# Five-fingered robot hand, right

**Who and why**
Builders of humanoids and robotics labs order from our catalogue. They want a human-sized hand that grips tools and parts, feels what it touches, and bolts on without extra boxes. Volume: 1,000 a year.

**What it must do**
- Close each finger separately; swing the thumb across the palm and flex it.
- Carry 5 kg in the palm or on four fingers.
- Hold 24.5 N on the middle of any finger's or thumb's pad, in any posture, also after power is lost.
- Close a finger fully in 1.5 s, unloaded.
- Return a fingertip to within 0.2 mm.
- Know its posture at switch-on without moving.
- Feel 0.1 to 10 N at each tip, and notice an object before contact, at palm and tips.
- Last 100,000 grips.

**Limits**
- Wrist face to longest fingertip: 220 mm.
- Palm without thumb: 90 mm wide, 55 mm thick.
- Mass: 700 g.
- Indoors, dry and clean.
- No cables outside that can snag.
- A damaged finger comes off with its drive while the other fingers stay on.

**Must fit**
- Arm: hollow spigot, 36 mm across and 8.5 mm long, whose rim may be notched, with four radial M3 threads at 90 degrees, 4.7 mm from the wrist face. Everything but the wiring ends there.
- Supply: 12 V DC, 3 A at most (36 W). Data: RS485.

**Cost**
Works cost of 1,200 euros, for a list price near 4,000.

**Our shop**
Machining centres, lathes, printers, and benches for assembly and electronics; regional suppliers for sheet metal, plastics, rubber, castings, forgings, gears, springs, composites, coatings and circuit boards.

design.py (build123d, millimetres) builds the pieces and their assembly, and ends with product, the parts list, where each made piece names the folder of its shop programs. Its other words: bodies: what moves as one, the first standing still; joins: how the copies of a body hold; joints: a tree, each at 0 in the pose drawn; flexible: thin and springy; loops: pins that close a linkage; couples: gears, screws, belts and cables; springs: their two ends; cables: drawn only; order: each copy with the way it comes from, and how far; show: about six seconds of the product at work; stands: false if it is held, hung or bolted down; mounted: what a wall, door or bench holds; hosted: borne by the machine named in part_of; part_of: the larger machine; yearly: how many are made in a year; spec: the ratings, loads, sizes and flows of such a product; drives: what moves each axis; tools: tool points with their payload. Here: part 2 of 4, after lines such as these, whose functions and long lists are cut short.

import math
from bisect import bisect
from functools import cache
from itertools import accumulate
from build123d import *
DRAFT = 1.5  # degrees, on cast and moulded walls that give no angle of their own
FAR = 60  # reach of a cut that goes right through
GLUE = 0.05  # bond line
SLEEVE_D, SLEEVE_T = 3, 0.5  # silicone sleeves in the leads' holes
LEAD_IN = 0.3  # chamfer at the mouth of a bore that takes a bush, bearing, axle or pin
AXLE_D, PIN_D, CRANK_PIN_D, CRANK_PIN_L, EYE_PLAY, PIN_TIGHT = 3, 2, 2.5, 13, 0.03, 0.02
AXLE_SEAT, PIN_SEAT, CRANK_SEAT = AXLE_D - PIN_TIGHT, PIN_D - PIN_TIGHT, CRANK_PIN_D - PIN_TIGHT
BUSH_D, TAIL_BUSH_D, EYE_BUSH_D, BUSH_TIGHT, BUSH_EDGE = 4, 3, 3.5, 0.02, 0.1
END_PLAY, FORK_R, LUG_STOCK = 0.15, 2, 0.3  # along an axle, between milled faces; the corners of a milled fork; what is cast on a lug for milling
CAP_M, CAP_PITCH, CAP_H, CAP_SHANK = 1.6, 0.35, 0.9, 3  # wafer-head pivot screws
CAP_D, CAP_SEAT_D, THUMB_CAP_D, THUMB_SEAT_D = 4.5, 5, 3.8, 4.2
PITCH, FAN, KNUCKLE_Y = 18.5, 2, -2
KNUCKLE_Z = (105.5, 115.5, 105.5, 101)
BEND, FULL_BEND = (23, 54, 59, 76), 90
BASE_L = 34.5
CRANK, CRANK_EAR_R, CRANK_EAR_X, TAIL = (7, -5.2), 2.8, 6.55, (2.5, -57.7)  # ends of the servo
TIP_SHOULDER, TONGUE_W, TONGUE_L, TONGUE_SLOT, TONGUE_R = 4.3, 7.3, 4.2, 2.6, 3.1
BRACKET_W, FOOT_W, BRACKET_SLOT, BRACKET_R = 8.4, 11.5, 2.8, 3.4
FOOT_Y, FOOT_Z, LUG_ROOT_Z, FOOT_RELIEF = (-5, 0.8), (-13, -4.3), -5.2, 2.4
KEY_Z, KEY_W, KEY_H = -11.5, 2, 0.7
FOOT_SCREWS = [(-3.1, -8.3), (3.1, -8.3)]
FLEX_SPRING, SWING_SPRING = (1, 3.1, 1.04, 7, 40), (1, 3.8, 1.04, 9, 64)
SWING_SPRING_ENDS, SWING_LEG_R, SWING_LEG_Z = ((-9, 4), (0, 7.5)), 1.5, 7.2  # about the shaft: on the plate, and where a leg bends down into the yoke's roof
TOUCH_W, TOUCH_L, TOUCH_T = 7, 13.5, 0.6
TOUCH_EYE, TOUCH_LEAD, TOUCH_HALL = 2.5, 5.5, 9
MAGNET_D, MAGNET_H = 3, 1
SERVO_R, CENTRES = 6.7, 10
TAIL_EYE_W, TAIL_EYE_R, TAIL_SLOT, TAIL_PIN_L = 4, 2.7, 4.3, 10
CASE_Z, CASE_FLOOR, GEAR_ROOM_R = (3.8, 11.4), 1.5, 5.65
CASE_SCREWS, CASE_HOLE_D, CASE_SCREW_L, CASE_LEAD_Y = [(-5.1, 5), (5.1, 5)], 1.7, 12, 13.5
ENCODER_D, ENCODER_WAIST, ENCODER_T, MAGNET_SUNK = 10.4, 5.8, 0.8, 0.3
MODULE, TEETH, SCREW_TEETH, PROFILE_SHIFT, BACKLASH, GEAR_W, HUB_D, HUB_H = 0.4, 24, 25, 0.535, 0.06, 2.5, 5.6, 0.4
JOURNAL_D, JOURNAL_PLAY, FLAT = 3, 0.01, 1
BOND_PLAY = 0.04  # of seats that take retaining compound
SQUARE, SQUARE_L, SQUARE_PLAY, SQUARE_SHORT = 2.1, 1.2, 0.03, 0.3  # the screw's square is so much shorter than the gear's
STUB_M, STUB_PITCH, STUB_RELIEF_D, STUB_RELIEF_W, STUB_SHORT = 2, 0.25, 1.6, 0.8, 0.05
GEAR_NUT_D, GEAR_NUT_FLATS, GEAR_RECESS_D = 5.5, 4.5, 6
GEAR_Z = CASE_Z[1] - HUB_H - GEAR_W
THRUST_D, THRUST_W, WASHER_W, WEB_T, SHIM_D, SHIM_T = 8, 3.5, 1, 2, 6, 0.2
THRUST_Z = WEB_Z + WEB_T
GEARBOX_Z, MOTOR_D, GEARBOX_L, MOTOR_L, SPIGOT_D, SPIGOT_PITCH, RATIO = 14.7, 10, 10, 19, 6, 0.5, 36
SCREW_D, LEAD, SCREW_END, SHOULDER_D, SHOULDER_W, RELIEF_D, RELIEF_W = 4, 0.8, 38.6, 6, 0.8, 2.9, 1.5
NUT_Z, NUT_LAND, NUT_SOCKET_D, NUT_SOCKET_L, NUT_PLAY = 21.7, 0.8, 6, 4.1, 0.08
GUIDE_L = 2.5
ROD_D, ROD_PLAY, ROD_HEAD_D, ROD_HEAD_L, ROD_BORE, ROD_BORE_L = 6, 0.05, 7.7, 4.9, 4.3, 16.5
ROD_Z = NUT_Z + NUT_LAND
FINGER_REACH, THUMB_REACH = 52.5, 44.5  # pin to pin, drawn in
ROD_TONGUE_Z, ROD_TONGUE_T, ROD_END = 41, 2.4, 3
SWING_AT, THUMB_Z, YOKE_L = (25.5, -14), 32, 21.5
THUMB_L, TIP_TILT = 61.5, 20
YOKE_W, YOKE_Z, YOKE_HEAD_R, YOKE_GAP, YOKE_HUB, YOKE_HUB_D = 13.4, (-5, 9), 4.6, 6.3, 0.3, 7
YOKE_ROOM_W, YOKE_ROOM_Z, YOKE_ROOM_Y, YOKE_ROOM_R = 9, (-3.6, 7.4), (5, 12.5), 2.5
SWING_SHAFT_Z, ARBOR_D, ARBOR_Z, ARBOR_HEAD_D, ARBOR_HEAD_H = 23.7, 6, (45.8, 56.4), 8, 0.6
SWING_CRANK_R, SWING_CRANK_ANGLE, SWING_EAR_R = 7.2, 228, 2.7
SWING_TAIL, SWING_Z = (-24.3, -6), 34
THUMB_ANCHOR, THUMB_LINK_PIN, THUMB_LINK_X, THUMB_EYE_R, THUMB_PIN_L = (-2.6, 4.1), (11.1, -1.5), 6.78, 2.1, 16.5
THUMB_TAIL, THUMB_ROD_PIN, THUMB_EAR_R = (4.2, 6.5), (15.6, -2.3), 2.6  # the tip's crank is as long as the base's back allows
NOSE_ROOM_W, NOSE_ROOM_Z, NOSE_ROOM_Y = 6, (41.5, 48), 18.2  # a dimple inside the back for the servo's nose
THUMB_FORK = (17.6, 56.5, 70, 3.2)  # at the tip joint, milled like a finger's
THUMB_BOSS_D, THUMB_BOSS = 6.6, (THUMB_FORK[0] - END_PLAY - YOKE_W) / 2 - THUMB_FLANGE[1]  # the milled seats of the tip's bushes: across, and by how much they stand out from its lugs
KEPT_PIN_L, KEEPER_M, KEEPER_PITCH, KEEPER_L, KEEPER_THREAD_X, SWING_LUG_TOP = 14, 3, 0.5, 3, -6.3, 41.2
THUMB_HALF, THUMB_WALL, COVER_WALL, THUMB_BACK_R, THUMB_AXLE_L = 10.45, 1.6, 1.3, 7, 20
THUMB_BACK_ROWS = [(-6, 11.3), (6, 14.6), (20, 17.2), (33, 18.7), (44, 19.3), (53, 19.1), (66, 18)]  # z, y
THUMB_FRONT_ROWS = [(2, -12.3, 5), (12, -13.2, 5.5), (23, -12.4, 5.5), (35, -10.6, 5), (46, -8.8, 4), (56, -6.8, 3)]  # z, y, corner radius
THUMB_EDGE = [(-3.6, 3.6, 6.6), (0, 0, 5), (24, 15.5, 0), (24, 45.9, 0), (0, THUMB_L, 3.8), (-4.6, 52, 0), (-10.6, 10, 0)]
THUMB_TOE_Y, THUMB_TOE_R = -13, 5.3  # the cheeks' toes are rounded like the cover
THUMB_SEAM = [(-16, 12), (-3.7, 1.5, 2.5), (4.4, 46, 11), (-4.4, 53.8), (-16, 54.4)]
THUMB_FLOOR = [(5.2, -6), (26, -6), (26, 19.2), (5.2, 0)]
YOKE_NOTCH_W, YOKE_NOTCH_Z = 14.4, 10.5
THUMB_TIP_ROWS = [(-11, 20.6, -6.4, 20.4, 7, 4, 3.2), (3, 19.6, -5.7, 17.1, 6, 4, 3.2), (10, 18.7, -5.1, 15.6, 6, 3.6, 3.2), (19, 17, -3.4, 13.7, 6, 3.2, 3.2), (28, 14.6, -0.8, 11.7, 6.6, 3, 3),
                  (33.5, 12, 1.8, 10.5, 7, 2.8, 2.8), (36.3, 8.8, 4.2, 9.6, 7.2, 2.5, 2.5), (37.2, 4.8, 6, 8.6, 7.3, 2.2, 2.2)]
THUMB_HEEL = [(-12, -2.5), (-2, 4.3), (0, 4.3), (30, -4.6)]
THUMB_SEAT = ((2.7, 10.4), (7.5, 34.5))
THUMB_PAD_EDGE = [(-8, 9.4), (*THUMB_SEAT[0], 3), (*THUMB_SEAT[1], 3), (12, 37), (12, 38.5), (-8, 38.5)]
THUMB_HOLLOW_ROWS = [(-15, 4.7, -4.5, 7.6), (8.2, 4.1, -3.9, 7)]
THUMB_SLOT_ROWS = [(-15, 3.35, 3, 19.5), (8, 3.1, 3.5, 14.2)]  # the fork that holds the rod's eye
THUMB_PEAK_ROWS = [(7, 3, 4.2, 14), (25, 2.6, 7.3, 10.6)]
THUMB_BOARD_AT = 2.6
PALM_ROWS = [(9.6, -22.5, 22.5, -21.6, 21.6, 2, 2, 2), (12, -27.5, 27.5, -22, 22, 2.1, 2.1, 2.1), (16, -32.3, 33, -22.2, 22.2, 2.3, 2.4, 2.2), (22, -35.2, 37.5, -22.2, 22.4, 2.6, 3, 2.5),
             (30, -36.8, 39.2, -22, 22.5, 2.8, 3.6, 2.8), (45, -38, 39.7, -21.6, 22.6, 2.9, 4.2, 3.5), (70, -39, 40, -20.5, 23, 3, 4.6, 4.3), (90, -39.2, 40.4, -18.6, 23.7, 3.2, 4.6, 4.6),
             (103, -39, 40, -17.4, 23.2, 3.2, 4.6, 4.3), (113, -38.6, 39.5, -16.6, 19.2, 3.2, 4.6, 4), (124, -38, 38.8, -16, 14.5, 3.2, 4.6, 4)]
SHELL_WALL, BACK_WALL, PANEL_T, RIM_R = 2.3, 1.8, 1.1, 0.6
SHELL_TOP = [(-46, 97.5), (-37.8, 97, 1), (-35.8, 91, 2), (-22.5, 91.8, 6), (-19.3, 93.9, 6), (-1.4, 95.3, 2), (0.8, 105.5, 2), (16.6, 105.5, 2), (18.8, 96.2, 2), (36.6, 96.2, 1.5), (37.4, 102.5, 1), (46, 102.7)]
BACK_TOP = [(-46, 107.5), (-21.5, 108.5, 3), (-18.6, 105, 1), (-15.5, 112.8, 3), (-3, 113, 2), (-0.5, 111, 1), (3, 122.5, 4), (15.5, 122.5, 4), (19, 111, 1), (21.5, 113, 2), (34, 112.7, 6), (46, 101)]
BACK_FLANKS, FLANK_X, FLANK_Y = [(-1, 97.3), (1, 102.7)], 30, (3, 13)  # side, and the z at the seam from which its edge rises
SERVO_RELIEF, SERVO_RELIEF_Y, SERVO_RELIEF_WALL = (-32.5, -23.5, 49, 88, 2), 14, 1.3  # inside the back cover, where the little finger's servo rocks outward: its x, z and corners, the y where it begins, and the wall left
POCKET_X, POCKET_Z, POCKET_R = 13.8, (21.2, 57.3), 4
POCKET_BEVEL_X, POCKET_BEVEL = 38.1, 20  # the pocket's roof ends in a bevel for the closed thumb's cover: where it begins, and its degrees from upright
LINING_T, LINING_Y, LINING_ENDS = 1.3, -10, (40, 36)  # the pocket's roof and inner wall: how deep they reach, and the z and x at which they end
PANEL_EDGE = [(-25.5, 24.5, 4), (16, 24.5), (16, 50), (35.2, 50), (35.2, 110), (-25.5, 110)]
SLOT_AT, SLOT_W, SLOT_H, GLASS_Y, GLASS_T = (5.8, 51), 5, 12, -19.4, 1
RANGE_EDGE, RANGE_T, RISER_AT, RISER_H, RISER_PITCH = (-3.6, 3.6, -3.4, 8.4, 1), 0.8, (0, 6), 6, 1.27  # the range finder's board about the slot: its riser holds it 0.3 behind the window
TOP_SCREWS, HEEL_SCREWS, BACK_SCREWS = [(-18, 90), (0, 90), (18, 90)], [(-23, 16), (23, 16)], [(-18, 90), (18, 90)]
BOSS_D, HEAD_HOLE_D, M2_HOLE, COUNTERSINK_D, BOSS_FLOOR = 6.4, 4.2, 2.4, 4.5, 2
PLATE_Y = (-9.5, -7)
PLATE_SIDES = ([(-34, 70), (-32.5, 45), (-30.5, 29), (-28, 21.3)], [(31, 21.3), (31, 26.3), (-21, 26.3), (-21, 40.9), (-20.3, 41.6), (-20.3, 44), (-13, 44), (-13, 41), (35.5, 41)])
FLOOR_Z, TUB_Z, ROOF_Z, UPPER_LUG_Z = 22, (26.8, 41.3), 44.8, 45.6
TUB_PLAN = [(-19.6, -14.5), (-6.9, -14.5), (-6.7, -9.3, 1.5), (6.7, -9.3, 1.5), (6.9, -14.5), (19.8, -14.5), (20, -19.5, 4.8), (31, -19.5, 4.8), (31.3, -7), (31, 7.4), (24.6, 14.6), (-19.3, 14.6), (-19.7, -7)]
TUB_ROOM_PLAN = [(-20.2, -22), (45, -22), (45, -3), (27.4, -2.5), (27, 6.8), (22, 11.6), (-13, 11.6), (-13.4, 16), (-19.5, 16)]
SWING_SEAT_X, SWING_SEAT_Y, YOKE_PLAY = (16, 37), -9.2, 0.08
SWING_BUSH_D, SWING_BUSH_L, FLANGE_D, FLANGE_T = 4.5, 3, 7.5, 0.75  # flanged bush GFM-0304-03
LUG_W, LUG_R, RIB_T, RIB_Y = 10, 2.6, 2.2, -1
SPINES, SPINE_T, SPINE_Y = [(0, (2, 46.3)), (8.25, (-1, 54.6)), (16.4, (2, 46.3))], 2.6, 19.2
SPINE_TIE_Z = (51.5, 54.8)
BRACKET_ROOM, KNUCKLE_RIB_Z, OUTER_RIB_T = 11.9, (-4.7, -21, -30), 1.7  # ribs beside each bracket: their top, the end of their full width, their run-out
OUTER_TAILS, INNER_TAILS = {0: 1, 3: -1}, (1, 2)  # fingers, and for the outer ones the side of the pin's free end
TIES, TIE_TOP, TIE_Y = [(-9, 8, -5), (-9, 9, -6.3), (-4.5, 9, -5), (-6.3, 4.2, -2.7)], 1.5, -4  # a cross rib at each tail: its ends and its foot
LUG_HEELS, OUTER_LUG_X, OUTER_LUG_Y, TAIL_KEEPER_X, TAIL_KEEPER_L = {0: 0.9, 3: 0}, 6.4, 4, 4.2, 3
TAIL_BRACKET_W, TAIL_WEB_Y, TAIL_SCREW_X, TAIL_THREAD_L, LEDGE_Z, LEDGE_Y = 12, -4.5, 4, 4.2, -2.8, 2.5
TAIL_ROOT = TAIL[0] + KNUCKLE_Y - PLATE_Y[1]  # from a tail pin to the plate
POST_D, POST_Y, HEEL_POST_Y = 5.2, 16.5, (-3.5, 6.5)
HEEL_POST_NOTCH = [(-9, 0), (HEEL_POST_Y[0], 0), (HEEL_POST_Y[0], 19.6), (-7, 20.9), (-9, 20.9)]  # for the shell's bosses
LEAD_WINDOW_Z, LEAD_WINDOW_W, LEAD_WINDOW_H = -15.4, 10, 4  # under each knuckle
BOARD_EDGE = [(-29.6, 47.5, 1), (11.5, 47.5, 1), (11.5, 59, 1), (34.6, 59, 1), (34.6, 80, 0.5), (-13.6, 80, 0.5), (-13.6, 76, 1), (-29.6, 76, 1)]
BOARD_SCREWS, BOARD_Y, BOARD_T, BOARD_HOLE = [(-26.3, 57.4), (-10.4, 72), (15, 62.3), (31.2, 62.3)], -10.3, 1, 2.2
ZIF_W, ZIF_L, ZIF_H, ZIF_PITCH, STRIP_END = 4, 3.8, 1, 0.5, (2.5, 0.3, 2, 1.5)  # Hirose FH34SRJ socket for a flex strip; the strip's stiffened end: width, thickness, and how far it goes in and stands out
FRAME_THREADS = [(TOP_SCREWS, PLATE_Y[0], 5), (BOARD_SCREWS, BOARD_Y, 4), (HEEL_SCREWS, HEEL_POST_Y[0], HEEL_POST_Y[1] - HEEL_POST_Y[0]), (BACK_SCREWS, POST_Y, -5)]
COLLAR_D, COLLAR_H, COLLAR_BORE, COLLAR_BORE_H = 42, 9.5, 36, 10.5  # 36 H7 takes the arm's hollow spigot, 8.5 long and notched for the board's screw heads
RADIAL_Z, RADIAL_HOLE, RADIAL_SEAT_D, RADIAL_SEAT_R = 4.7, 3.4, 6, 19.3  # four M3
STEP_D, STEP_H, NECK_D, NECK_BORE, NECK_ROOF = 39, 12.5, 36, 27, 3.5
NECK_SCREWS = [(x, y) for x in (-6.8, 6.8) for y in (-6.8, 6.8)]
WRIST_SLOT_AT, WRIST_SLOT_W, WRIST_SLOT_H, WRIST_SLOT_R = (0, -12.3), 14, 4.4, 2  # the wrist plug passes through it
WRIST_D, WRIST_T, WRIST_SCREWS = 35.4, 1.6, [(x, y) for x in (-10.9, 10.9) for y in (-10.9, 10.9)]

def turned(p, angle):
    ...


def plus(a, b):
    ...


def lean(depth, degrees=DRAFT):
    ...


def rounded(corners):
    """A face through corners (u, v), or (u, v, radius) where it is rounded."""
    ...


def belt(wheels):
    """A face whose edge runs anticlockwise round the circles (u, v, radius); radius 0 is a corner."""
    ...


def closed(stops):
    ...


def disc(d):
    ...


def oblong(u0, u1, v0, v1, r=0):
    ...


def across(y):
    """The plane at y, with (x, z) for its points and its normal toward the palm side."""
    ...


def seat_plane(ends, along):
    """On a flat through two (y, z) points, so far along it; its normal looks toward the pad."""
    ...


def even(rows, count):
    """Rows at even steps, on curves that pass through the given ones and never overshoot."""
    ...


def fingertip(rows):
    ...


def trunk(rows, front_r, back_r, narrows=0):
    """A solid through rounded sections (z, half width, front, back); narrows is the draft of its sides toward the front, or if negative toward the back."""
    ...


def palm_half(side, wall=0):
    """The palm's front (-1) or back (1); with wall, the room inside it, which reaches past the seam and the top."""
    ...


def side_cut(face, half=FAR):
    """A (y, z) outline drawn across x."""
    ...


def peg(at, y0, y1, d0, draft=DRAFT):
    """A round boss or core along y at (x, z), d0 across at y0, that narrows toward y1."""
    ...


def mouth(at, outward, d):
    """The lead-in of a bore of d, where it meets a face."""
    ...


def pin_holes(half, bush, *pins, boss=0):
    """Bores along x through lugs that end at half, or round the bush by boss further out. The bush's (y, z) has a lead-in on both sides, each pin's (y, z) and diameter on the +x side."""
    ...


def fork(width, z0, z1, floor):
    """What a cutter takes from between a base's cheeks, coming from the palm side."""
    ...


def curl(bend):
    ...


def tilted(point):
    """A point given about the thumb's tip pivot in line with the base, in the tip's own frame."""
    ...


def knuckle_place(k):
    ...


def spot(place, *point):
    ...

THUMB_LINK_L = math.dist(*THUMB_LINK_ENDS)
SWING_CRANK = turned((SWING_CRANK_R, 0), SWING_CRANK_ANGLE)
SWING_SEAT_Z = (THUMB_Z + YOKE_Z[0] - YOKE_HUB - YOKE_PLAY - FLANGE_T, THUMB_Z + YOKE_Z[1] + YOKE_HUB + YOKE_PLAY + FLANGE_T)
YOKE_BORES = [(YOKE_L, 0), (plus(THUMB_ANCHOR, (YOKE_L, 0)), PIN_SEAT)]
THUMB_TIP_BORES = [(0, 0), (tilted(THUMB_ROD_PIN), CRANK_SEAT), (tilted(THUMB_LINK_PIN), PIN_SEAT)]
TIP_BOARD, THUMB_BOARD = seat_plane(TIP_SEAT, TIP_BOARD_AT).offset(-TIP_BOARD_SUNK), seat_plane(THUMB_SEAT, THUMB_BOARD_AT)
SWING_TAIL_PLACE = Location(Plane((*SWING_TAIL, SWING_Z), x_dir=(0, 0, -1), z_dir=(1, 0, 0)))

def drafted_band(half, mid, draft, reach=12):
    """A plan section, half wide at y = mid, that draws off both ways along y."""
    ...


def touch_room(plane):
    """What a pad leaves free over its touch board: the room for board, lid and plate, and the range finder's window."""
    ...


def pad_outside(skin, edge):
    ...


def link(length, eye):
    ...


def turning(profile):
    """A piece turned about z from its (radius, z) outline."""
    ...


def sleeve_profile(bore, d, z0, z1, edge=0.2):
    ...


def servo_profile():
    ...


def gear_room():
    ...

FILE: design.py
@cache
def gear_case_casting():
    floor, rim = CASE_Z
    with BuildPart() as eye:
        add(side_cut(belt([(0, 0, TAIL_EYE_R), (4.6, floor + 0.2, 0), (-4.6, floor + 0.2, 0)])))
        extrude(Plane.XZ * rounded([(-TAIL_EYE_W / 2, floor + 1), (-TAIL_EYE_W / 2 + 0.12, -3), (TAIL_EYE_W / 2 - 0.12, -3), (TAIL_EYE_W / 2, floor + 1)]), FAR, both=True, mode=Mode.INTERSECT)
    with BuildPart() as case:
        extrude(Pos(0, 0, rim) * -servo_profile(), rim - floor, taper=1)
        add(gear_room(), mode=Mode.SUBTRACT)
        add(eye.part)
    return case.part


def make_gear_case():
    with BuildPart() as case:
        add(gear_case_casting())
        with BuildSketch(Plane.YZ):
            Circle(TAIL_BUSH_D / 2)
        extrude(amount=FAR, both=True, mode=Mode.SUBTRACT)
        add(mouth((TAIL_EYE_W / 2 - 0.1, 0, 0), (1, 0, 0), TAIL_BUSH_D), mode=Mode.SUBTRACT)
        with Locations(*CASE_SCREWS):
            Hole(CASE_HOLE_D / 2)
        with Locations((0, CASE_LEAD_Y)):
            Hole(SLEEVE_D / 2)
    return case.part


def d_section(d):
    with BuildSketch() as section:
        Circle(d / 2)
        with Locations((d / 2 - JOURNAL_D / 2 + FLAT, 0)):
            Rectangle(d, d, align=(Align.MIN, Align.CENTER), mode=Mode.SUBTRACT)
    return section.sketch.face()


def gear_edge(teeth, shift):
    """Both gears have the same tip and root circles."""
    pitch, pressure = MODULE * teeth / 2, math.radians(20)
    base, tip, root, involute = pitch * math.cos(pressure), CENTRES / 2 + MODULE, CENTRES / 2 - 1.25 * MODULE, lambda a: math.tan(a) - a
    thick = math.pi * MODULE / 2 + 2 * shift * MODULE * math.tan(pressure) - BACKLASH / 2
    half = lambda r: math.degrees(thick / (2 * pitch) + involute(pressure) - involute(math.acos(min(base / r, 1))))
    foot, stops = max(base, root + MODULE / 4), []
    for k in range(teeth):
        at = lambda r, side: Vector(turned((r, 0), 90 + k * 360 / teeth + side * half(r)))
        stops += [(at(root, -1),), (at(foot, -1), at(CENTRES / 2, -1), at(tip, -1)), (at(tip, 1), at(CENTRES / 2, 1), at(foot, 1)), (at(root, 1),)]
    return closed(stops)


def gear_blank(teeth, shift, recess_d, recess):
    with BuildPart() as gear:
        extrude(gear_edge(teeth, shift), GEAR_W)
        with BuildSketch(Plane.XY.offset(GEAR_W)):
            Circle(HUB_D / 2)
        extrude(amount=HUB_H)
        with BuildSketch():
            Circle(recess_d / 2)
        extrude(amount=recess, mode=Mode.SUBTRACT)
    return gear.part


def spur_gear_blank():
    return gear_blank(TEETH, PROFILE_SHIFT, MAGNET_D + 2 * GLUE, MAGNET_SUNK)


def screw_gear_blank():
    return gear_blank(SCREW_TEETH, 0, GEAR_RECESS_D, GEAR_W + HUB_H - SQUARE_L)


def make_spur_gear():
    """On the gearbox's shaft."""
    with BuildPart() as gear:
        add(spur_gear_blank())
        extrude(d_section(JOURNAL_D + BOND_PLAY), FAR, both=True, mode=Mode.SUBTRACT)
    return gear.part


def make_screw_gear():
    with BuildPart() as gear:
        add(screw_gear_blank())
        Box(SQUARE + SQUARE_PLAY, SQUARE + SQUARE_PLAY, FAR, mode=Mode.SUBTRACT)
    return gear.part


def gear_nut_profile():
    """z = 0 is the end that holds the magnet."""
    r, seat, end = GEAR_NUT_D / 2, MAGNET_D / 2 + GLUE, MAGNET_H + GEAR_W + HUB_H - SQUARE_L
    return [(seat, 0), (r, 0), (r, end), (STUB_M / 2, end), (STUB_M / 2, MAGNET_H), (seat, MAGNET_H)]


def make_gear_nut():
    with BuildPart() as nut:
        add(turning(gear_nut_profile()))
        with BuildSketch():  # for a spanner
            Rectangle(FAR, FAR)
            Rectangle(GEAR_NUT_FLATS, FAR, mode=Mode.SUBTRACT)
        extrude(amount=MAGNET_H, mode=Mode.SUBTRACT)
    return nut.part


def lead_screw_profile():
    seat, r, stub = THRUST_Z + THRUST_W, (JOURNAL_D - JOURNAL_PLAY) / 2, STUB_M / 2
    relief, end, square = seat + SHOULDER_W, GEAR_Z + STUB_SHORT, CASE_Z[1] - SQUARE_L + SQUARE_SHORT
    for_nut = [(stub - 0.15, end), (stub, end + 0.15), (stub, square - STUB_RELIEF_W), (STUB_RELIEF_D / 2, square - STUB_RELIEF_W), (STUB_RELIEF_D / 2, square)]
    return [(0, end), *for_nut, (r - BUSH_EDGE, square), (r, square + BUSH_EDGE), (r, seat), (SHOULDER_D / 2, seat), (SHOULDER_D / 2, relief), (RELIEF_D / 2, relief),
            (RELIEF_D / 2, relief + RELIEF_W), (SCREW_D / 2, relief + RELIEF_W), (SCREW_D / 2, SCREW_END - 0.6), (SCREW_D / 2 - 0.6, SCREW_END), (0, SCREW_END)]


def make_lead_screw():
    with BuildPart() as screw:
        add(turning(lead_screw_profile()))
        with BuildSketch(Plane.XY.offset(CASE_Z[1])):
            Rectangle(FAR, FAR)
            Rectangle(SQUARE, SQUARE, mode=Mode.SUBTRACT)
        extrude(amount=-FAR, mode=Mode.SUBTRACT)
    return screw.part


def nut_profile():
    """A land that slides in the housing, and the spigot that sits in the rod's head."""
    land, r, end = (THRUST_D - NUT_PLAY) / 2, (NUT_SOCKET_D - BOND_PLAY) / 2, NUT_LAND + NUT_SOCKET_L - 0.1
    return [(SCREW_D / 2, 0), (land - 0.2, 0), (land, 0.2), (land, NUT_LAND), (r, NUT_LAND), (r, end - LEAD_IN), (r - LEAD_IN, end), (SCREW_D / 2, end)]


def make_lead_nut():
    return turning(nut_profile())


def make_rod_guide():
    return turning(sleeve_profile(ROD_D, THRUST_D - BOND_PLAY, 0, GUIDE_L))


def rod_profile(reach):
    """z = 0 is the end that holds the nut."""
    r, end = (ROD_D - ROD_PLAY) / 2, reach - ROD_Z + ROD_END
    outside = [(ROD_HEAD_D / 2, 0), (ROD_HEAD_D / 2, ROD_HEAD_L), (r, ROD_HEAD_L), (r, end - 1.7), (r - 1.7, end)]
    inside = [(0, ROD_BORE_L + lean(ROD_BORE / 2, 20)), (ROD_BORE / 2, ROD_BORE_L), (ROD_BORE / 2, NUT_SOCKET_L), (NUT_SOCKET_D / 2, NUT_SOCKET_L), (NUT_SOCKET_D / 2, LEAD_IN), (NUT_SOCKET_D / 2 + LEAD_IN, 0)]
    return [*outside, (0, end), *inside]


def rod(reach):
    with BuildPart() as bar:
        add(turning(rod_profile(reach)))
        with Locations(Plane.YZ * Pos(0, reach - ROD_Z)):
            Hole(EYE_BUSH_D / 2)
    return bar.part


def make_finger_rod():
    with BuildPart() as bar:
        add(rod(FINGER_REACH))
        for side in (1, -1):
            extrude(Plane.XZ * rounded([(side * ROD_TONGUE_T / 2, ROD_TONGUE_Z - ROD_Z, 2), (side * 8, ROD_TONGUE_Z - ROD_Z), (side * 8, FAR), (side * ROD_TONGUE_T / 2, FAR)]), ROD_D, both=True, mode=Mode.SUBTRACT)
    return bar.part


def make_thumb_rod():
    return rod(THUMB_REACH)


# ---------------------------------------------------------------- thumb

def yoke_plan():
    return belt([(0, 0, YOKE_W / 2), (YOKE_W / 2, YOKE_L + YOKE_HEAD_R, 0), (-YOKE_W / 2, YOKE_L + YOKE_HEAD_R, 0), (-YOKE_W / 2, 0, 0), (*SWING_CRANK, SWING_EAR_R)])


def yoke_side():
    return belt([(-12, YOKE_Z[0], 0), (YOKE_L - 8, YOKE_Z[0], 0), (YOKE_L, 0, YOKE_HEAD_R), (YOKE_L - 8, YOKE_Z[1], 0), (-12, YOKE_Z[1], 0)])


def make_thumb_yoke():
    middle, half = SWING_Z - THUMB_Z, YOKE_ROOM_W / 2
    with BuildPart() as yoke:
        extrude(yoke_plan(), FAR, both=True)
        add(side_cut(yoke_side()), mode=Mode.INTERSECT)
        with Locations((0, 0, middle)):
            Cylinder(YOKE_HUB_D / 2, YOKE_Z[1] - YOKE_Z[0] + 2 * YOKE_HUB)
        with BuildSketch(Plane.YZ):
            with Locations((-7, middle)):
                SlotOverall(26, YOKE_GAP)
        extrude(amount=FAR, both=True, mode=Mode.SUBTRACT)
        extrude(across(YOKE_ROOM_Y[0]) * oblong(-half, half, *YOKE_ROOM_Z, YOKE_ROOM_R), -FAR, mode=Mode.SUBTRACT)
        extrude(Pos(0, 0, YOKE_ROOM_Z[0]) * oblong(-half, half, YOKE_ROOM_Y[1], FAR, YOKE_ROOM_R), FAR, mode=Mode.SUBTRACT)
        with Locations((*SWING_SPRING_ENDS[1], YOKE_Z[1])):
            Hole(SWING_SPRING[0] / 2 + 0.05, 3)
        add(pin_holes(YOKE_W / 2, *YOKE_BORES), mode=Mode.SUBTRACT)
        Hole(AXLE_SEAT / 2)
        with Locations(SWING_CRANK):
            Hole(CRANK_SEAT / 2)
        add([mouth((0, 0, YOKE_Z[1] + YOKE_HUB), (0, 0, 1), AXLE_SEAT), mouth((*SWING_CRANK, YOKE_Z[1]), (0, 0, 1), CRANK_SEAT)], mode=Mode.SUBTRACT)
    return yoke.part


def swing_shaft_profile():
    """A journal that is pressed into the yoke, and over it the arbor of the swing spring."""
    r, (low, high) = AXLE_D / 2, ARBOR_Z
    return [(0, SWING_SHAFT_Z), (r - LEAD_IN, SWING_SHAFT_Z), (r, SWING_SHAFT_Z + LEAD_IN), (r, low), (ARBOR_D / 2, low), (ARBOR_D / 2, high), (ARBOR_HEAD_D / 2, high), (ARBOR_HEAD_D / 2, high + ARBOR_HEAD_H), (0, high + ARBOR_HEAD_H)]


def make_swing_shaft():
    return turning(swing_shaft_profile())


def thumb_channel(wall):
    """The thumb's base from the back to past its open side; with wall, the room in it."""
    rows = [(z, THUMB_HALF - wall, THUMB_TOE_Y - wall / 10, back - wall) for z, back in even(THUMB_BACK_ROWS, 8)]
    return trunk(rows, 0 if wall else THUMB_TOE_R, THUMB_BACK_R - wall, -1)


def thumb_tail_lugs():
    """Low under the servo's gear case, and higher beside it, where the set screw's thread lies."""
    y, z = THUMB_TAIL
    with BuildPart() as lugs:
        for top, half in ((z + 2.6, SERVO_R - 0.9), (z + 2, TAIL_SLOT / 2)):
            add(side_cut(rounded([(y - 2.5, z - 2.7, 2.2), (20, z - 3), (20, top + 0.3), (y - 2.5, top, 2.2)])) - drafted_band(half, 14, -1, 14))
    return lugs.part


def thumb_base_room():
    with BuildPart() as room:
        add(thumb_channel(THUMB_WALL))
        add([side_cut(rounded(THUMB_FLOOR)), thumb_tail_lugs()], mode=Mode.SUBTRACT)
        extrude(across(NOSE_ROOM_Y) * oblong(-NOSE_ROOM_W / 2, NOSE_ROOM_W / 2, *NOSE_ROOM_Z, 1.5), 1.2, taper=-30)
    return room.part


def thumb_base_outside(seam=THUMB_SEAM):
    with BuildPart() as base:
        add(thumb_channel(0))
        add(side_cut(belt(THUMB_EDGE)), mode=Mode.INTERSECT)
        add(side_cut(rounded(seam)), mode=Mode.SUBTRACT)
    return base.part


def make_thumb_base():
    with BuildPart() as base:
        add(thumb_base_outside())
        add(thumb_base_room(), mode=Mode.SUBTRACT)
        add(fork(*THUMB_FORK), mode=Mode.SUBTRACT)
        with BuildSketch(Plane.YZ):
            with Locations((0, 0), (0, THUMB_L)):
                Circle(AXLE_SEAT / 2)
        extrude(amount=FAR, both=True, mode=Mode.SUBTRACT)
        for side in (1, -1):  # seats of the pivot screws
            with BuildSketch(Plane.YZ.offset(side * THUMB_AXLE_L / 2)):
                with Locations((0, 0), (0, THUMB_L)):
                    Circle(THUMB_SEAT_D / 2)
            extrude(amount=side * FAR, mode=Mode.SUBTRACT)
        add([mouth((THUMB_AXLE_L / 2, 0, z), (1, 0, 0), AXLE_SEAT) for z in (0, THUMB_L)], mode=Mode.SUBTRACT)
        for x, d in ((KEPT_PIN_L / 2, PIN_D + EYE_PLAY), (KEEPER_THREAD_X + 0.8, KEEPER_M - KEEPER_PITCH), (KEEPER_THREAD_X, KEEPER_M)):  # the servo's tail pin and its set screw go in from the far side
            with BuildSketch(Plane.YZ.offset(x)):
                with Locations(THUMB_TAIL):
                    Circle(d / 2)
            extrude(amount=-FAR, mode=Mode.SUBTRACT)
    return base.part


def thumb_cover_body(wall):
    return trunk([(z, THUMB_HALF - wall, front + wall, 6 + wall, r - wall) for z, front, r in even(THUMB_FRONT_ROWS, 8)], 0, 0, 1)


def thumb_cover_outside():
    with BuildPart() as cover:
        add(thumb_cover_body(0))
        add(side_cut(Pos(-GLUE, 0) * rounded(THUMB_SEAM)), mode=Mode.INTERSECT)
        extrude(across(-5) * oblong(-YOKE_NOTCH_W / 2, YOKE_NOTCH_W / 2, -5, YOKE_NOTCH_Z, 2), 10, taper=-2, mode=Mode.SUBTRACT)
    return cover.part


def make_thumb_cover():
    with BuildPart() as cover:
        add(thumb_cover_outside())
        add(thumb_cover_body(COVER_WALL), mode=Mode.SUBTRACT)
    return cover.part


@cache
def thumb_tip_skin():
    return fingertip(THUMB_TIP_ROWS)


def below_heel(rise=0):
    return side_cut(rounded([*(plus(tilted(p), (0, rise)) for p in THUMB_HEEL), (28, -30), (-12, -30)]))


def thumb_tip_room():
    return trunk(THUMB_HOLLOW_ROWS, 0.1, 0.8) + trunk(THUMB_SLOT_ROWS, 0.1, 1.2) + trunk(THUMB_PEAK_ROWS, 1.2, 1.2)


def thumb_tip_lugs(outline, half):
    with BuildPart() as lugs:
        add(side_cut(belt(outline)))
        extrude(Plane.XZ * rounded([(-half - 0.1, 7), (-half + 0.2, -15), (half - 0.2, -15), (half + 0.1, 7)]), FAR, both=True, mode=Mode.INTERSECT)
    return lugs.part


def thumb_tip_outside():
    lugs = thumb_tip_lugs([(0, 0, TONGUE_R), (*tilted(THUMB_ROD_PIN), THUMB_EAR_R), (14.4, 7, 0), (-TONGUE_R - 0.2, 7, 0)], YOKE_W / 2)
    bosses = thumb_tip_lugs([(0, 0, TONGUE_R - 0.1), (TONGUE_R + 0.1, 6.8, 0), (-TONGUE_R - 0.1, 6.8, 0)], YOKE_W / 2 + THUMB_BOSS + LUG_STOCK)
    with BuildPart() as tip:
        add(thumb_tip_skin())
        add([below_heel(), side_cut(rounded(THUMB_PAD_EDGE))], mode=Mode.SUBTRACT)
        add(lugs)
        add(bosses)
    return tip.part


def make_thumb_tip():
    with BuildPart() as tip:
        add(thumb_tip_outside())
        add(thumb_tip_room(), mode=Mode.SUBTRACT)
        for side in (1, -1):  # seats of the bushes' flanges
            with BuildSketch(Plane.YZ.offset(side * (YOKE_W / 2 + THUMB_BOSS))):
                Circle(THUMB_BOSS_D / 2)
            extrude(amount=side * FAR, mode=Mode.SUBTRACT)
        add(pin_holes(YOKE_W / 2, *THUMB_TIP_BORES, boss=THUMB_BOSS), mode=Mode.SUBTRACT)
        with Locations(seat_plane(THUMB_SEAT, THUMB_BOARD_AT + TOUCH_LEAD)):
            Hole(SLEEVE_D / 2, 3)
    return tip.part


def make_thumb_pad():
    with BuildPart() as pad:
        add(pad_outside(thumb_tip_skin(), THUMB_PAD_EDGE))
        add(touch_room(THUMB_BOARD), mode=Mode.SUBTRACT)
    return pad.part


def make_thumb_link():
    return link(THUMB_LINK_L, THUMB_EYE_R)


# ---------------------------------------------------------------- palm

def above(edge, side):
    """All that lies over a shell's top edge, which falls away from the seam."""
    face = rounded([*edge, (edge[-1][0], 140), (edge[0][0], 140)])
    return Solid.extrude(across(-side) * Pos(0, lean(1)) * face, (0, side * 31, -lean(31)))


def shell_openings():
    """What the palm shell and its panel both leave free: the top edge, the thumb's pocket, the slot and the screw holes."""
    with BuildPart() as pocket:
        (floor, roof), rise = POCKET_Z, (FAR - POCKET_BEVEL_X) / math.tan(math.radians(POCKET_BEVEL))
        extrude(across(1) * rounded([(POCKET_X, floor, POCKET_R), (FAR, floor), (FAR, roof + rise), (POCKET_BEVEL_X, roof), (POCKET_X, roof, POCKET_R)]), 26, taper=-1)
    with BuildPart() as slot:
        extrude(across(-17) * Pos(*SLOT_AT) * oblong(-SLOT_W / 2, SLOT_W / 2, -SLOT_H / 2, SLOT_H / 2, 0.5), 8)
    return [above(SHELL_TOP, -1), pocket.part, slot.part, *(peg(at, PLATE_Y[0] - BOSS_FLOOR, -26, HEAD_HOLE_D, -DRAFT) for at in TOP_SCREWS)]


def shell_screws():
    """Each screw of the palm shell, and the y at which its boss meets the frame."""
    return [(at, PLATE_Y[0]) for at in TOP_SCREWS] + [(at, HEEL_POST_Y[0]) for at in HEEL_SCREWS]

def back_screws():
    return [(at, POST_Y) for at in BACK_SCREWS] + [(at, HEEL_POST_Y[1]) for at in HEEL_SCREWS]


def neck_hole():
    return Solid.make_cylinder(STEP_D / 2 + 0.1, STEP_H + 0.3)


def under_heel(side):
    low = PALM_ROWS[0][0]
    return side_cut(rounded([(-side, low), (side * 25, low + 0.35), (side * 25, 0), (-side, 0)]))


@cache
def palm_shell_outside():
    with BuildPart() as recess:
        extrude(across(-9) * rounded(PANEL_EDGE), 20)
        add(palm_half(-1, PANEL_T + 2 * GLUE), mode=Mode.SUBTRACT)
    with BuildPart() as outside:
        add(palm_half(-1))
        add(recess.part, mode=Mode.SUBTRACT)
        for cut in (*shell_openings(), under_heel(-1), *(peg(at, HEEL_POST_Y[0] - BOSS_FLOOR, -26, HEAD_HOLE_D, -DRAFT) for at in HEEL_SCREWS)):
            add(cut, mode=Mode.SUBTRACT)
    return outside.part


def pocket_lining():
    """What stands inside the shell for the roof and inner wall of the thumb's pocket, which hide the driver board. The wall ends above the thumb's leads."""
    (low, right), left, top = LINING_ENDS, POCKET_X - LINING_T, POCKET_Z[1] + LINING_T
    return extrude(across(LINING_Y) * rounded([(left, low), (right, low), (right, top), (left, top, POCKET_R + LINING_T)]), 14, taper=-1, mode=Mode.PRIVATE)


def servo_relief():
    with BuildPart() as relief:
        extrude(across(SERVO_RELIEF_Y) * oblong(*SERVO_RELIEF), -10, taper=3)
        add(palm_half(1, SERVO_RELIEF_WALL), mode=Mode.INTERSECT)
    return relief.part


def shell_room(side):
    screws = shell_screws() if side < 0 else back_screws()
    with BuildPart() as room:
        add(palm_half(side, SHELL_WALL if side < 0 else BACK_WALL))
        add(neck_hole())
        add([peg(at, y, side * 26, BOSS_D, -DRAFT) for at, y in screws], mode=Mode.SUBTRACT)
        if side < 0:
            add(pocket_lining(), mode=Mode.SUBTRACT)
        else:
            add(servo_relief())
        for sign, z in BACK_FLANKS if side > 0 else []:
            edge = rounded([(-0.5, z), (FLANK_Y[0], z + 0.3, 4), (FLANK_Y[1], z + 11), (FLANK_Y[1], z + 20), (-0.5, z + 20.5)])
            extrude(Plane.YZ.offset(sign * FLANK_X) * edge, 15, dir=(sign, 0, 0))
        add([peg(at, y - side * 0.5, y + side * (BOSS_FLOOR + 0.5), M2_HOLE, 1) for at, y in screws])
    return room.part


def make_palm_shell():
    with BuildPart() as shell:
        add(palm_shell_outside())
        add(shell_room(-1), mode=Mode.SUBTRACT)
    return shell.part


@cache
def back_cover_outside():
    with BuildPart() as outside:
        add(palm_half(1))
        for cut in (above(BACK_TOP, 1), under_heel(1), *(peg(at, y + BOSS_FLOOR, 26, HEAD_HOLE_D, -DRAFT) for at, y in back_screws())):
            add(cut, mode=Mode.SUBTRACT)
    return outside.part


def make_back_cover():
    with BuildPart() as cover:
        add(back_cover_outside())
        add(shell_room(1), mode=Mode.SUBTRACT)
    return cover.part


def panel_blank():
    return Solid.extrude(across(-9) * Face(rounded(PANEL_EDGE).outer_wire().offset_2d(-0.2)), (0, -20, 0))


def palm_panel_outside():
    with BuildPart() as panel:
        add(palm_half(-1))
        add(panel_blank(), mode=Mode.INTERSECT)
        for cut in shell_openings():
            add(cut, mode=Mode.SUBTRACT)
        skin = panel.faces().filter_by(GeomType.BSPLINE).sort_by(SortBy.AREA)[-1]
        edges = skin.outer_wire().edges().filter_by_position(Axis.X, PANEL_EDGE[0][0] + 0.5, PANEL_EDGE[3][0] - 0.5)
        fillet(edges.filter_by_position(Axis.Z, PANEL_EDGE[0][1] + POCKET_R, 2 * FAR), RIM_R)  # the top edge and the pocket's rim
    return panel.part


def make_palm_panel():
    with BuildPart() as panel:
        add(palm_panel_outside())
        add(palm_half(-1, PANEL_T), mode=Mode.SUBTRACT)
    return panel.part


def glass_edge():
    return oblong(-SLOT_W / 2 + GLUE, SLOT_W / 2 - GLUE, -SLOT_H / 2 + GLUE, SLOT_H / 2 - GLUE, 0.6)


def make_sensor_window():
    with BuildPart() as glass:
        extrude(glass_edge(), GLASS_T)
    return glass.part


def on_plate(k, x, z):
    """A point of finger k's own frame, as (x, z) on the plate."""
    return spot(knuckle_place(k), x, 0, z)[::2]


def lead_window():
    return oblong(-LEAD_WINDOW_W / 2, LEAD_WINDOW_W / 2, -LEAD_WINDOW_H / 2, LEAD_WINDOW_H / 2, 1.5)


def plate_edge():
    top, half = FOOT_Z[1], PITCH / 2 - 0.4
    steps = [(0, 8), (0, -half - 0.2), (1, half), (1, -half), (2, half + 0.4), (2, -half), (3, half + 0.4), (3, -6.2)]
    return rounded([*PLATE_SIDES[0], *PLATE_SIDES[1], *((*on_plate(k, x, top), 0.8) for k, x in steps)])


def knuckle_ribs():
    """Outlines of the ribs that flank the brackets and carry the servos' thrust past the leads' windows: the index's outer one, three between the fingers, the little finger's outer one."""
    (top, low, end), side, step = KNUCKLE_RIB_Z, BRACKET_ROOM / 2, PITCH / 2
    ribs = [[on_plate(0, side, top), on_plate(0, side + OUTER_RIB_T, top), (PLATE_SIDES[1][-1][0] - 0.2, ROOF_Z), (PLATE_SIDES[1][-1][0] - 0.2 - OUTER_RIB_T, ROOF_Z), on_plate(0, side + 0.6, end), on_plate(0, side, low)]]
    for k in range(3):
        rise = KNUCKLE_Z[k + 1] - KNUCKLE_Z[k]
        shift, below = math.copysign(0.7, rise), max(rise, 0)
        ribs.append([on_plate(k, -side, top), on_plate(k, -step - shift, top), on_plate(k + 1, step - shift, top), on_plate(k + 1, side, top), on_plate(k + 1, side, low - below),
                     on_plate(k + 1, step - 1.6, end - below), on_plate(k, 1.6 - step, end + min(rise, 0)), on_plate(k, -side, low + min(rise, 0))])
    return ribs + [[on_plate(3, -side, top), on_plate(3, -side - OUTER_RIB_T, top), on_plate(3, -side - OUTER_RIB_T, end - 4), on_plate(3, -side, end - 4)]]


def tail_lugs(place, root, heel=0):
    """The fork for a servo's tail, standing on the plate; root is how far that lies from the pin. heel: how much further it reaches down, into a rib or the tub's roof."""
    with BuildPart() as lugs:
        add(side_cut(belt([(0, 0, LUG_R), (-root, LUG_R + lean(root), 0), (-root, -LUG_R - heel - lean(root), 0), *[(LUG_R - 0.8, -LUG_R - heel, 0)] * bool(heel)])))
        add(drafted_band(LUG_W / 2 + 0.15, -root, 1), mode=Mode.INTERSECT)
        add(drafted_band(TAIL_SLOT / 2 - 0.1, -root, -1), mode=Mode.SUBTRACT)
    return place * lugs.part


def keeper_boss(side, heel):
    """Widens an outer finger's outer tail lug, and raises it for the set screw. heel: as for the lugs."""
    with BuildPart() as boss:
        add(side_cut(belt([(OUTER_LUG_Y - LUG_R + 0.1, 0, LUG_R - 0.1), (-TAIL_ROOT - 0.4, LUG_R + 0.1, 0), (-TAIL_ROOT - 0.4, -LUG_R - 0.1 - heel, 0), *[(OUTER_LUG_Y - 0.4, 0.1 - LUG_R - heel, 0)] * bool(heel)])))
        with Locations((side * (TAIL_SLOT / 2 + OUTER_LUG_X + 0.1) / 2, 0)):
            add(drafted_band((OUTER_LUG_X - TAIL_SLOT / 2 + 0.1) / 2, -TAIL_ROOT - 0.5, 1, 14), mode=Mode.INTERSECT)
    return boss.part


def tail_place(k):
    return knuckle_place(k) * Pos(0, *TAIL)


def tail_screws(k):
    return [on_plate(k, side * TAIL_SCREW_X, TAIL[1]) for side in (-1, 1)]


def countersunk_screws():
    """Of the knuckle brackets, then of the tail brackets."""
    return [*(on_plate(k, *at) for k in range(4) for at in FOOT_SCREWS), *(at for k in INNER_TAILS for at in tail_screws(k))]


def tub_room():
    with BuildPart() as room:
        extrude(rounded(TUB_ROOM_PLAN), FAR)
        add(side_cut(rounded([(16, TUB_Z[0]), (16, TUB_Z[1]), (-22, TUB_Z[1] + lean(38, 1)), (-22, TUB_Z[0] - lean(38, 1))])), mode=Mode.INTERSECT)
    return room.part


def spine(x, top):
    """A rib over the tub's roof and down its back."""
    back, wall = PLATE_Y[1], TUB_ROOM_PLAN[5][1] + 1
    edge = [(back, TUB_Z[1] + 1.5), (wall, TUB_Z[1] + 1), (wall, FLOOR_Z + 0.2), (wall + 3, FLOOR_Z + 0.3), (SPINE_Y, TUB_Z[0], 3), (SPINE_Y, ROOF_Z + 1.1, 3), top, (back, top[1] + 0.2)]
    return Pos(x, 0, 0) * (side_cut(rounded(edge)) & drafted_band(SPINE_T / 2, back, 0.6, SPINE_Y - back))


@cache
def frame_casting():
    front, back = PLATE_Y
    with BuildPart() as tub:  # round the swing servo: floor, back wall, roof and the two lugs for the swing bushes
        extrude(rounded(TUB_PLAN), FAR)
        add(side_cut(rounded([(-20, FLOOR_Z - 0.7), (back, FLOOR_Z - 1), (15, FLOOR_Z - 0.6), (15, ROOF_Z - 0.4), (back, ROOF_Z), (back, UPPER_LUG_Z), (-20, UPPER_LUG_Z - 0.3)])), mode=Mode.INTERSECT)
        extrude(Pos(0, 0, SWING_Z) * rounded([(-30, -22), (19.9, -22), (19.7, front), (-13, front), (-12.3, 16), (-30, 16)]), FAR, mode=Mode.SUBTRACT)
    with BuildPart() as frame:
        extrude(across(back) * plate_edge(), back - front)
        add(tub.part)
        add(tub_room(), mode=Mode.SUBTRACT)
        extrude(across(back) * rounded([(-28, FLOOR_Z - 0.7), (-18, FLOOR_Z - 0.7), (-18, 26.3), (-27.5, 26.3), (-27.5, 40.8), (-31.9, 40.8), (-30.3, 29)]), back - HEEL_POST_Y[1] + 2, taper=1)  # side wall
        for x, z in HEEL_SCREWS:
            extrude(across(back) * belt([(x, z, POST_D / 2), (x * 0.9 + 1.3, FLOOR_Z + 1, 0), (x * 0.9 - 1.3, FLOOR_Z + 1, 0)]), back - HEEL_POST_Y[1], taper=1)
        add(side_cut(rounded(HEEL_POST_NOTCH)), mode=Mode.SUBTRACT)
        for x, z in TOP_SCREWS:  # ribs between the servos, and posts
            extrude(across(back) * belt([(x * 0.91, 46.5 if x < 0 else ROOF_Z - 1, RIB_T / 2), (x, z, RIB_T / 2)]), back - RIB_Y, taper=DRAFT)
            add(peg((x, z), back, POST_Y if x else RIB_Y + 1, POST_D, 1))
        add([spine(x, top) for x, top in SPINES])
        extrude(across(back) * oblong(SPINES[0][0], SPINES[-1][0], *SPINE_TIE_Z), back - RIB_Y, taper=DRAFT)
        for rib in knuckle_ribs():
            extrude(across(back - 1) * rounded(rib), back - 1 - RIB_Y, taper=1)
        for k, (left, right, foot) in enumerate(TIES):
            top, y, draft = (LEDGE_Z, LEDGE_Y, 1) if k in INNER_TAILS else (TIE_TOP, TIE_Y, 3)
            extrude(across(back) * rounded([on_plate(k, x, TAIL[1] + z) for x, z in ((left, foot), (right, foot), (right, top), (left, top))]), back - y, taper=draft)
        for k, side in OUTER_TAILS.items():
            add([tail_lugs(tail_place(k), TAIL_ROOT + 0.5, LUG_HEELS[k]), tail_place(k) * keeper_boss(side, LUG_HEELS[k])])
        add(tail_lugs(SWING_TAIL_PLACE, SWING_TAIL[1] - front - 0.2))
        extrude(across(back) * oblong(SWING_TAIL[0] - 3.5, SWING_TAIL[0] + 2, SWING_Z + 4, SWING_LUG_TOP), back - SWING_TAIL[1] - 2, taper=2)  # closes the swing servo's pin hole
        extrude(across(back) * oblong(SWING_TAIL[0] - 3, -19, SWING_Z - TAIL_SLOT / 2, SWING_Z + TAIL_SLOT / 2), 3, mode=Mode.SUBTRACT)
        add([peg(at, front, BOARD_Y, POST_D, 10) for at in BOARD_SCREWS])
        for k in range(4):  # the leads' windows, and grooves for the brackets' keys
            extrude(across(back) * Pos(*on_plate(k, 0, LEAD_WINDOW_Z)) * lead_window(), back - front, mode=Mode.SUBTRACT)
            extrude(across(back) * rounded([on_plate(k, x * (FOOT_W / 2 + 0.2), KEY_Z + z * KEY_W / 2) for x, z in ((-1, -1), (1, -1), (1, 1), (-1, 1))]), KEY_H + 0.1, taper=10, mode=Mode.SUBTRACT)
    return frame.part


def make_palm_frame():
    front, back = PLATE_Y
    with BuildPart() as frame:
        add(frame_casting())
        with BuildSketch(Plane.XY.offset(FLOOR_Z)):  # register for the collar
            Circle(NECK_D / 2 + 0.05)
        extrude(amount=-2, mode=Mode.SUBTRACT)
        extrude(across(SWING_SEAT_Y) * oblong(*SWING_SEAT_X, *SWING_SEAT_Z, 3), 15, mode=Mode.SUBTRACT)
        for points, d, top in ((NECK_SCREWS, 3, SWING_Z), ([SWING_AT], SWING_BUSH_D, UPPER_LUG_Z + 1), ([SWING_TAIL], PIN_D + EYE_PLAY, SWING_Z + LUG_W / 2),
                               ([SWING_TAIL], KEEPER_M, TUB_Z[0])):
            with BuildSketch(Plane.XY.offset(FLOOR_Z - 3)):
                with Locations(*points):
                    Circle(d / 2)
            extrude(amount=top - FLOOR_Z + 3, mode=Mode.SUBTRACT)
        add([mouth((*SWING_AT, z), (0, 0, inward), SWING_BUSH_D) for z, inward in zip(SWING_SEAT_Z, (1, -1))], mode=Mode.SUBTRACT)
        for k, side in OUTER_TAILS.items():
            with Locations(tail_place(k) * Plane((side * OUTER_LUG_X, 0, 0), z_dir=(side, 0, 0)).location):
                Hole((PIN_D + EYE_PLAY) / 2, OUTER_LUG_X + LUG_W / 2 + 0.5)
            add(tail_place(k) * mouth((side * OUTER_LUG_X, 0, 0), (side, 0, 0), PIN_D + EYE_PLAY), mode=Mode.SUBTRACT)
            with Locations(tail_place(k) * Plane((side * TAIL_KEEPER_X, OUTER_LUG_Y, 0), z_dir=(0, 1, 0)).location):
                CounterBoreHole(0.8, 1, OUTER_LUG_Y - 0.2, OUTER_LUG_Y + 0.5)  # M2
        with Locations(*(across(front) * Pos(*at) for at in countersunk_screws())):
            CounterSinkHole(M2_HOLE / 2, COUNTERSINK_D / 2, back - front, 90)
        for points, y, depth in FRAME_THREADS:
            with BuildSketch(across(y)):
                with Locations(*points):
                    Circle(1)  # M2
            extrude(amount=-depth, mode=Mode.SUBTRACT)
    return frame.part


def collar_profile():
    r, roof = COLLAR_D / 2, FLOOR_Z - NECK_ROOF
    return [(COLLAR_BORE / 2 + 0.5, 0), (r - 0.5, 0), (r, 0.5), (r, COLLAR_H), (STEP_D / 2, COLLAR_H), (STEP_D / 2, STEP_H), (NECK_D / 2, STEP_H), (NECK_D / 2, FLOOR_Z - 0.3), (NECK_D / 2 - 0.3, FLOOR_Z),
            (0, FLOOR_Z), (0, roof), (NECK_BORE / 2, roof), (NECK_BORE / 2, COLLAR_BORE_H), (COLLAR_BORE / 2, COLLAR_BORE_H), (COLLAR_BORE / 2, 0.5)]


def wrist_slot():
    return oblong(-WRIST_SLOT_W / 2, WRIST_SLOT_W / 2, -WRIST_SLOT_H / 2, WRIST_SLOT_H / 2, WRIST_SLOT_R)


def make_wrist_collar():
    with BuildPart() as collar:
        add(turning(collar_profile()))
        for angle in range(0, 360, 90):
            with Locations(Plane((*turned((COLLAR_D / 2, 0), angle), RADIAL_Z), z_dir=(*turned((1, 0), angle), 0))):
                CounterBoreHole(RADIAL_HOLE / 2, RADIAL_SEAT_D / 2, COLLAR_D / 2 - RADIAL_SEAT_R, 5)
        with Locations(*NECK_SCREWS):
            Hole(RADIAL_HOLE / 2)
        extrude(Pos(*WRIST_SLOT_AT, COLLAR_BORE_H) * wrist_slot(), FLOOR_Z, mode=Mode.SUBTRACT)
        with BuildSketch(Plane.XY.offset(COLLAR_BORE_H)):
            with Locations(*WRIST_SCREWS):
                Circle(1)  # M2
        extrude(amount=5.5, mode=Mode.SUBTRACT)
    return collar.part


# ---------------------------------------------------------------- circuit boards

def board(edge, thickness, holes=()):
    with BuildPart() as pcb:
        extrude(edge, thickness)
        if holes:
            with Locations(*holes):
                Hole(BOARD_HOLE / 2)
    return pcb.part


def make_driver_board():
    return board(rounded(BOARD_EDGE), BOARD_T, BOARD_SCREWS)


def make_wrist_board():
    return board(disc(WRIST_D), WRIST_T, WRIST_SCREWS)


def range_edge():
    return oblong(*RANGE_EDGE)


def make_range_board():
    return board(range_edge(), RANGE_T)


def encoder_edge():
    """A round end under each gear."""
    r, half = ENCODER_D / 2, ENCODER_WAIST / 2
    neck = math.sqrt(r * r - half * half)
    return closed([(Vector(-half, neck), Vector(0, -r), Vector(half, neck)), (Vector(half, CENTRES - neck), Vector(0, CENTRES + r), Vector(-half, CENTRES - neck))])


def make_encoder_board():
    return board(encoder_edge(), ENCODER_T)


def touch_edge():
    return oblong(-TOUCH_W / 2, TOUCH_W / 2, 0, TOUCH_L, 1.2)


def make_touch_board():
    return board(touch_edge(), TOUCH_T)


# ---------------------------------------------------------------- bought parts

def ring(bore, d, z0, z1):
    return turning([(bore / 2, z0), (d / 2, z0), (d / 2, z1), (bore / 2, z1)])


def screw(d, length, head, socket):
    """head: its (radius, z) outline from the shank to the top; socket: across flats."""
    with BuildPart() as bolt:
        add(turning([(0, -length), (0.4 * d, -length), (d / 2, 0.1 * d - length), *head, (0, head[-1][1])]))
        with BuildSketch(Plane.XY.offset(head[-1][1])):
            RegularPolygon(socket / 2, 6, major_radius=False)
        extrude(amount=-0.35 * d, mode=Mode.SUBTRACT)
    return bolt.part


def cap_screw(d, length, head_d, socket):
    return screw(d, length, [(d / 2, 0), (head_d / 2, 0), (head_d / 2, 0.9 * d), (head_d / 2 - 0.1 * d, d)], socket)


def wafer_screw(head):
    return screw(CAP_M, CAP_SHANK, [(CAP_M / 2, 0), (head / 2, 0), (head / 2, CAP_H - 0.3), (head / 2 - 0.3, CAP_H)], 1.3)


def set_screw(d, length, socket):
    """z = 0 is the end with the socket."""
    return screw(d, length, [(d / 2, 0)], socket)


def make_arm_screw():
    return screw(3, 5, [(1.5, 0), (2.85, 0), (2.85, 0.4), (2.3, 1.2), (1.3, 1.65)], 2)


def countersunk_screw(length):
    return screw(2, length, [(1, -1.24), (2.24, 0)], 1.3)


def make_board_screw():
    return screw(2, 4, [(1, 0), (2, 0), (2, 0.7), (1.2, 1.6)], 1.2)


def dowel(d, length):
    return turning(sleeve_profile(0, d, 0, length, 0.1 * d))


def make_magnet():
    return turning(sleeve_profile(0, MAGNET_D, 0, MAGNET_H, 0.15))


def make_range_riser():
    """Each pin ends in a flat foot on both boards, so that nothing stands out behind them."""
    pin, reach = 0.4, 2.75
    with BuildPart() as riser:
        with Locations((0, 0, RISER_H / 2)):
            Box(2 * RISER_PITCH + 0.8, 2 * RISER_PITCH, RISER_H - 2)
            with GridLocations(RISER_PITCH, RISER_PITCH, 2, 2):
                Box(pin, pin, RISER_H)
        with Locations((0, 0, pin / 2), (0, 0, RISER_H - pin / 2)):
            with GridLocations(reach + RISER_PITCH / 2, RISER_PITCH, 2, 2):
                Box(reach - RISER_PITCH / 2, pin, pin)
    return riser.part


def make_swing_bush():
    bore, r = (AXLE_D + EYE_PLAY) / 2, (SWING_BUSH_D + BUSH_TIGHT) / 2
    return turning([(bore, 0), (FLANGE_D / 2, 0), (FLANGE_D / 2, FLANGE_T), (r, FLANGE_T), (r, SWING_BUSH_L - 0.3), (r - 0.2, SWING_BUSH_L), (bore, SWING_BUSH_L)])


def sleeve(edge, length):
    """A silicone sleeve that lines a lead's hole of that outline."""
    outer = edge.outer_wire().offset_2d(-0.02)
    return Solid.extrude(Face(outer, [edge.outer_wire().offset_2d(-SLEEVE_T)]), (0, 0, length))


def make_gearbox():
    """z = 0 is the face that seats in the servo housing, and the output looks toward -z."""
    r, nose = MOTOR_D / 2, CASE_Z[1] + 0.3 - GEARBOX_Z
    return turning([(JOURNAL_D / 2 + 0.03, nose), (SPIGOT_D / 2, nose), (SPIGOT_D / 2, 0), (r, 0), (r, GEARBOX_L), (r - 0.9, GEARBOX_L), (r - 0.9, 1.5), (JOURNAL_D / 2 + 0.03, 1.5)])


def make_gearbox_output():
    end = GEAR_Z + MAGNET_SUNK - GEARBOX_Z
    with BuildPart() as carrier:
        add(turning([(0, end), (JOURNAL_D / 2 - 0.2, end), (JOURNAL_D / 2, end + 0.2), (JOURNAL_D / 2, 1.55), (4, 1.55), (4, GEARBOX_L - 0.1), (1.1, GEARBOX_L - 0.1), (1.1, GEARBOX_L - 3.2), (0, GEARBOX_L - 3.2)]))
        with Locations((FLAT, 0, CASE_Z[1] - GEARBOX_Z)):
            Box(JOURNAL_D, JOURNAL_D, FAR, align=(Align.MIN, Align.CENTER, Align.MAX), mode=Mode.SUBTRACT)
    return carrier.part


def make_motor_stator():
    r = MOTOR_D / 2
    return turning([(0.53, 0), (r, 0), (r, MOTOR_L - 0.4), (r - 0.4, MOTOR_L), (0, MOTOR_L), (0, MOTOR_L - 1), (0.53, MOTOR_L - 1), (0.53, MOTOR_L - 2.5), (r - 0.7, MOTOR_L - 2.5), (r - 0.7, 1.2), (3.4, 1.2),
                    (3.4, MOTOR_L - 4.5), (0.53, MOTOR_L - 4.5)])


def make_motor_rotor():
    """The ironless winding cup on its shaft, with the sun pinion."""
    top = MOTOR_L - 2.6
    return turning([(0, -3), (1, -3), (1, -0.1), (0.5, -0.1), (0.5, top - 1.8), (3.6, top - 1.8), (3.6, 1.5), (4.1, 1.5), (4.1, top), (0.5, top), (0.5, MOTOR_L - 1.1), (0, MOTOR_L - 1.1)])


def plug_tongue(series, poles, grip=0):
    """What enters a socket, with the two ribs that key it. The mouth is at y = 0 and looks toward +y."""
    pitch, _, _, height, inside, _ = series
    half, rib, (low, middle, high) = (poles + 0.6) * pitch / 2 + grip, 0.7 * pitch, (share * height for share in (0.2, 0.7, 0.83))
    return Solid.extrude(Plane.XZ * rounded([(-half, low), (half, low), (half, high), (half - rib, high), (half - rib, middle), (rib - half, middle), (rib - half, high), (-half, high)]), (0, -inside, 0))


def socket(series, poles):
    pitch, beyond, length, height, _, _ = series
    half = (poles * pitch + beyond) / 2
    with BuildPart() as shroud:
        extrude(oblong(-half, half, -length, 0), height)
        add(plug_tongue(series, poles), mode=Mode.SUBTRACT)
    return shroud.part


def plug(series, poles):
    pitch, _, _, height, _, outside = series
    half = (poles + 1) * pitch / 2
    with BuildPart() as housing:
        extrude(Pos(0, 0, 0.1) * oblong(-half, half, 0, outside), height - 0.1)
        add(plug_tongue(series, poles, 0.02))
    return housing.part


def strip_end(grip=0.02):
    """The mouth of its socket is at y = 0 and looks toward +y."""
    width, thick, inside, outside = STRIP_END
    return Solid.extrude(Pos(0, 0, (ZIF_H - thick - grip) / 2) * oblong(-width / 2, width / 2, -inside, outside), (0, 0, thick + grip))


def make_strip_socket():
    with BuildPart() as socket:
        extrude(oblong(-ZIF_W / 2, ZIF_W / 2, -ZIF_L, 0), ZIF_H)
        add(strip_end(0), mode=Mode.SUBTRACT)
    return socket.part


# ---------------------------------------------------------------- places, as posed

SIDEWAYS = Plane.YZ.location  # lays a piece's z along x, and its (x, y) on (y, z)
KNUCKLES = [knuckle_place(k) for k in range(4)]
BASES = [place * Rot(bend, 0, 0) for place, bend in zip(KNUCKLES, BEND)]
TIPS = [place * Pos(0, 0, BASE_L) * Rot(curl(bend), 0, 0) for place, bend in zip(BASES, BEND)]
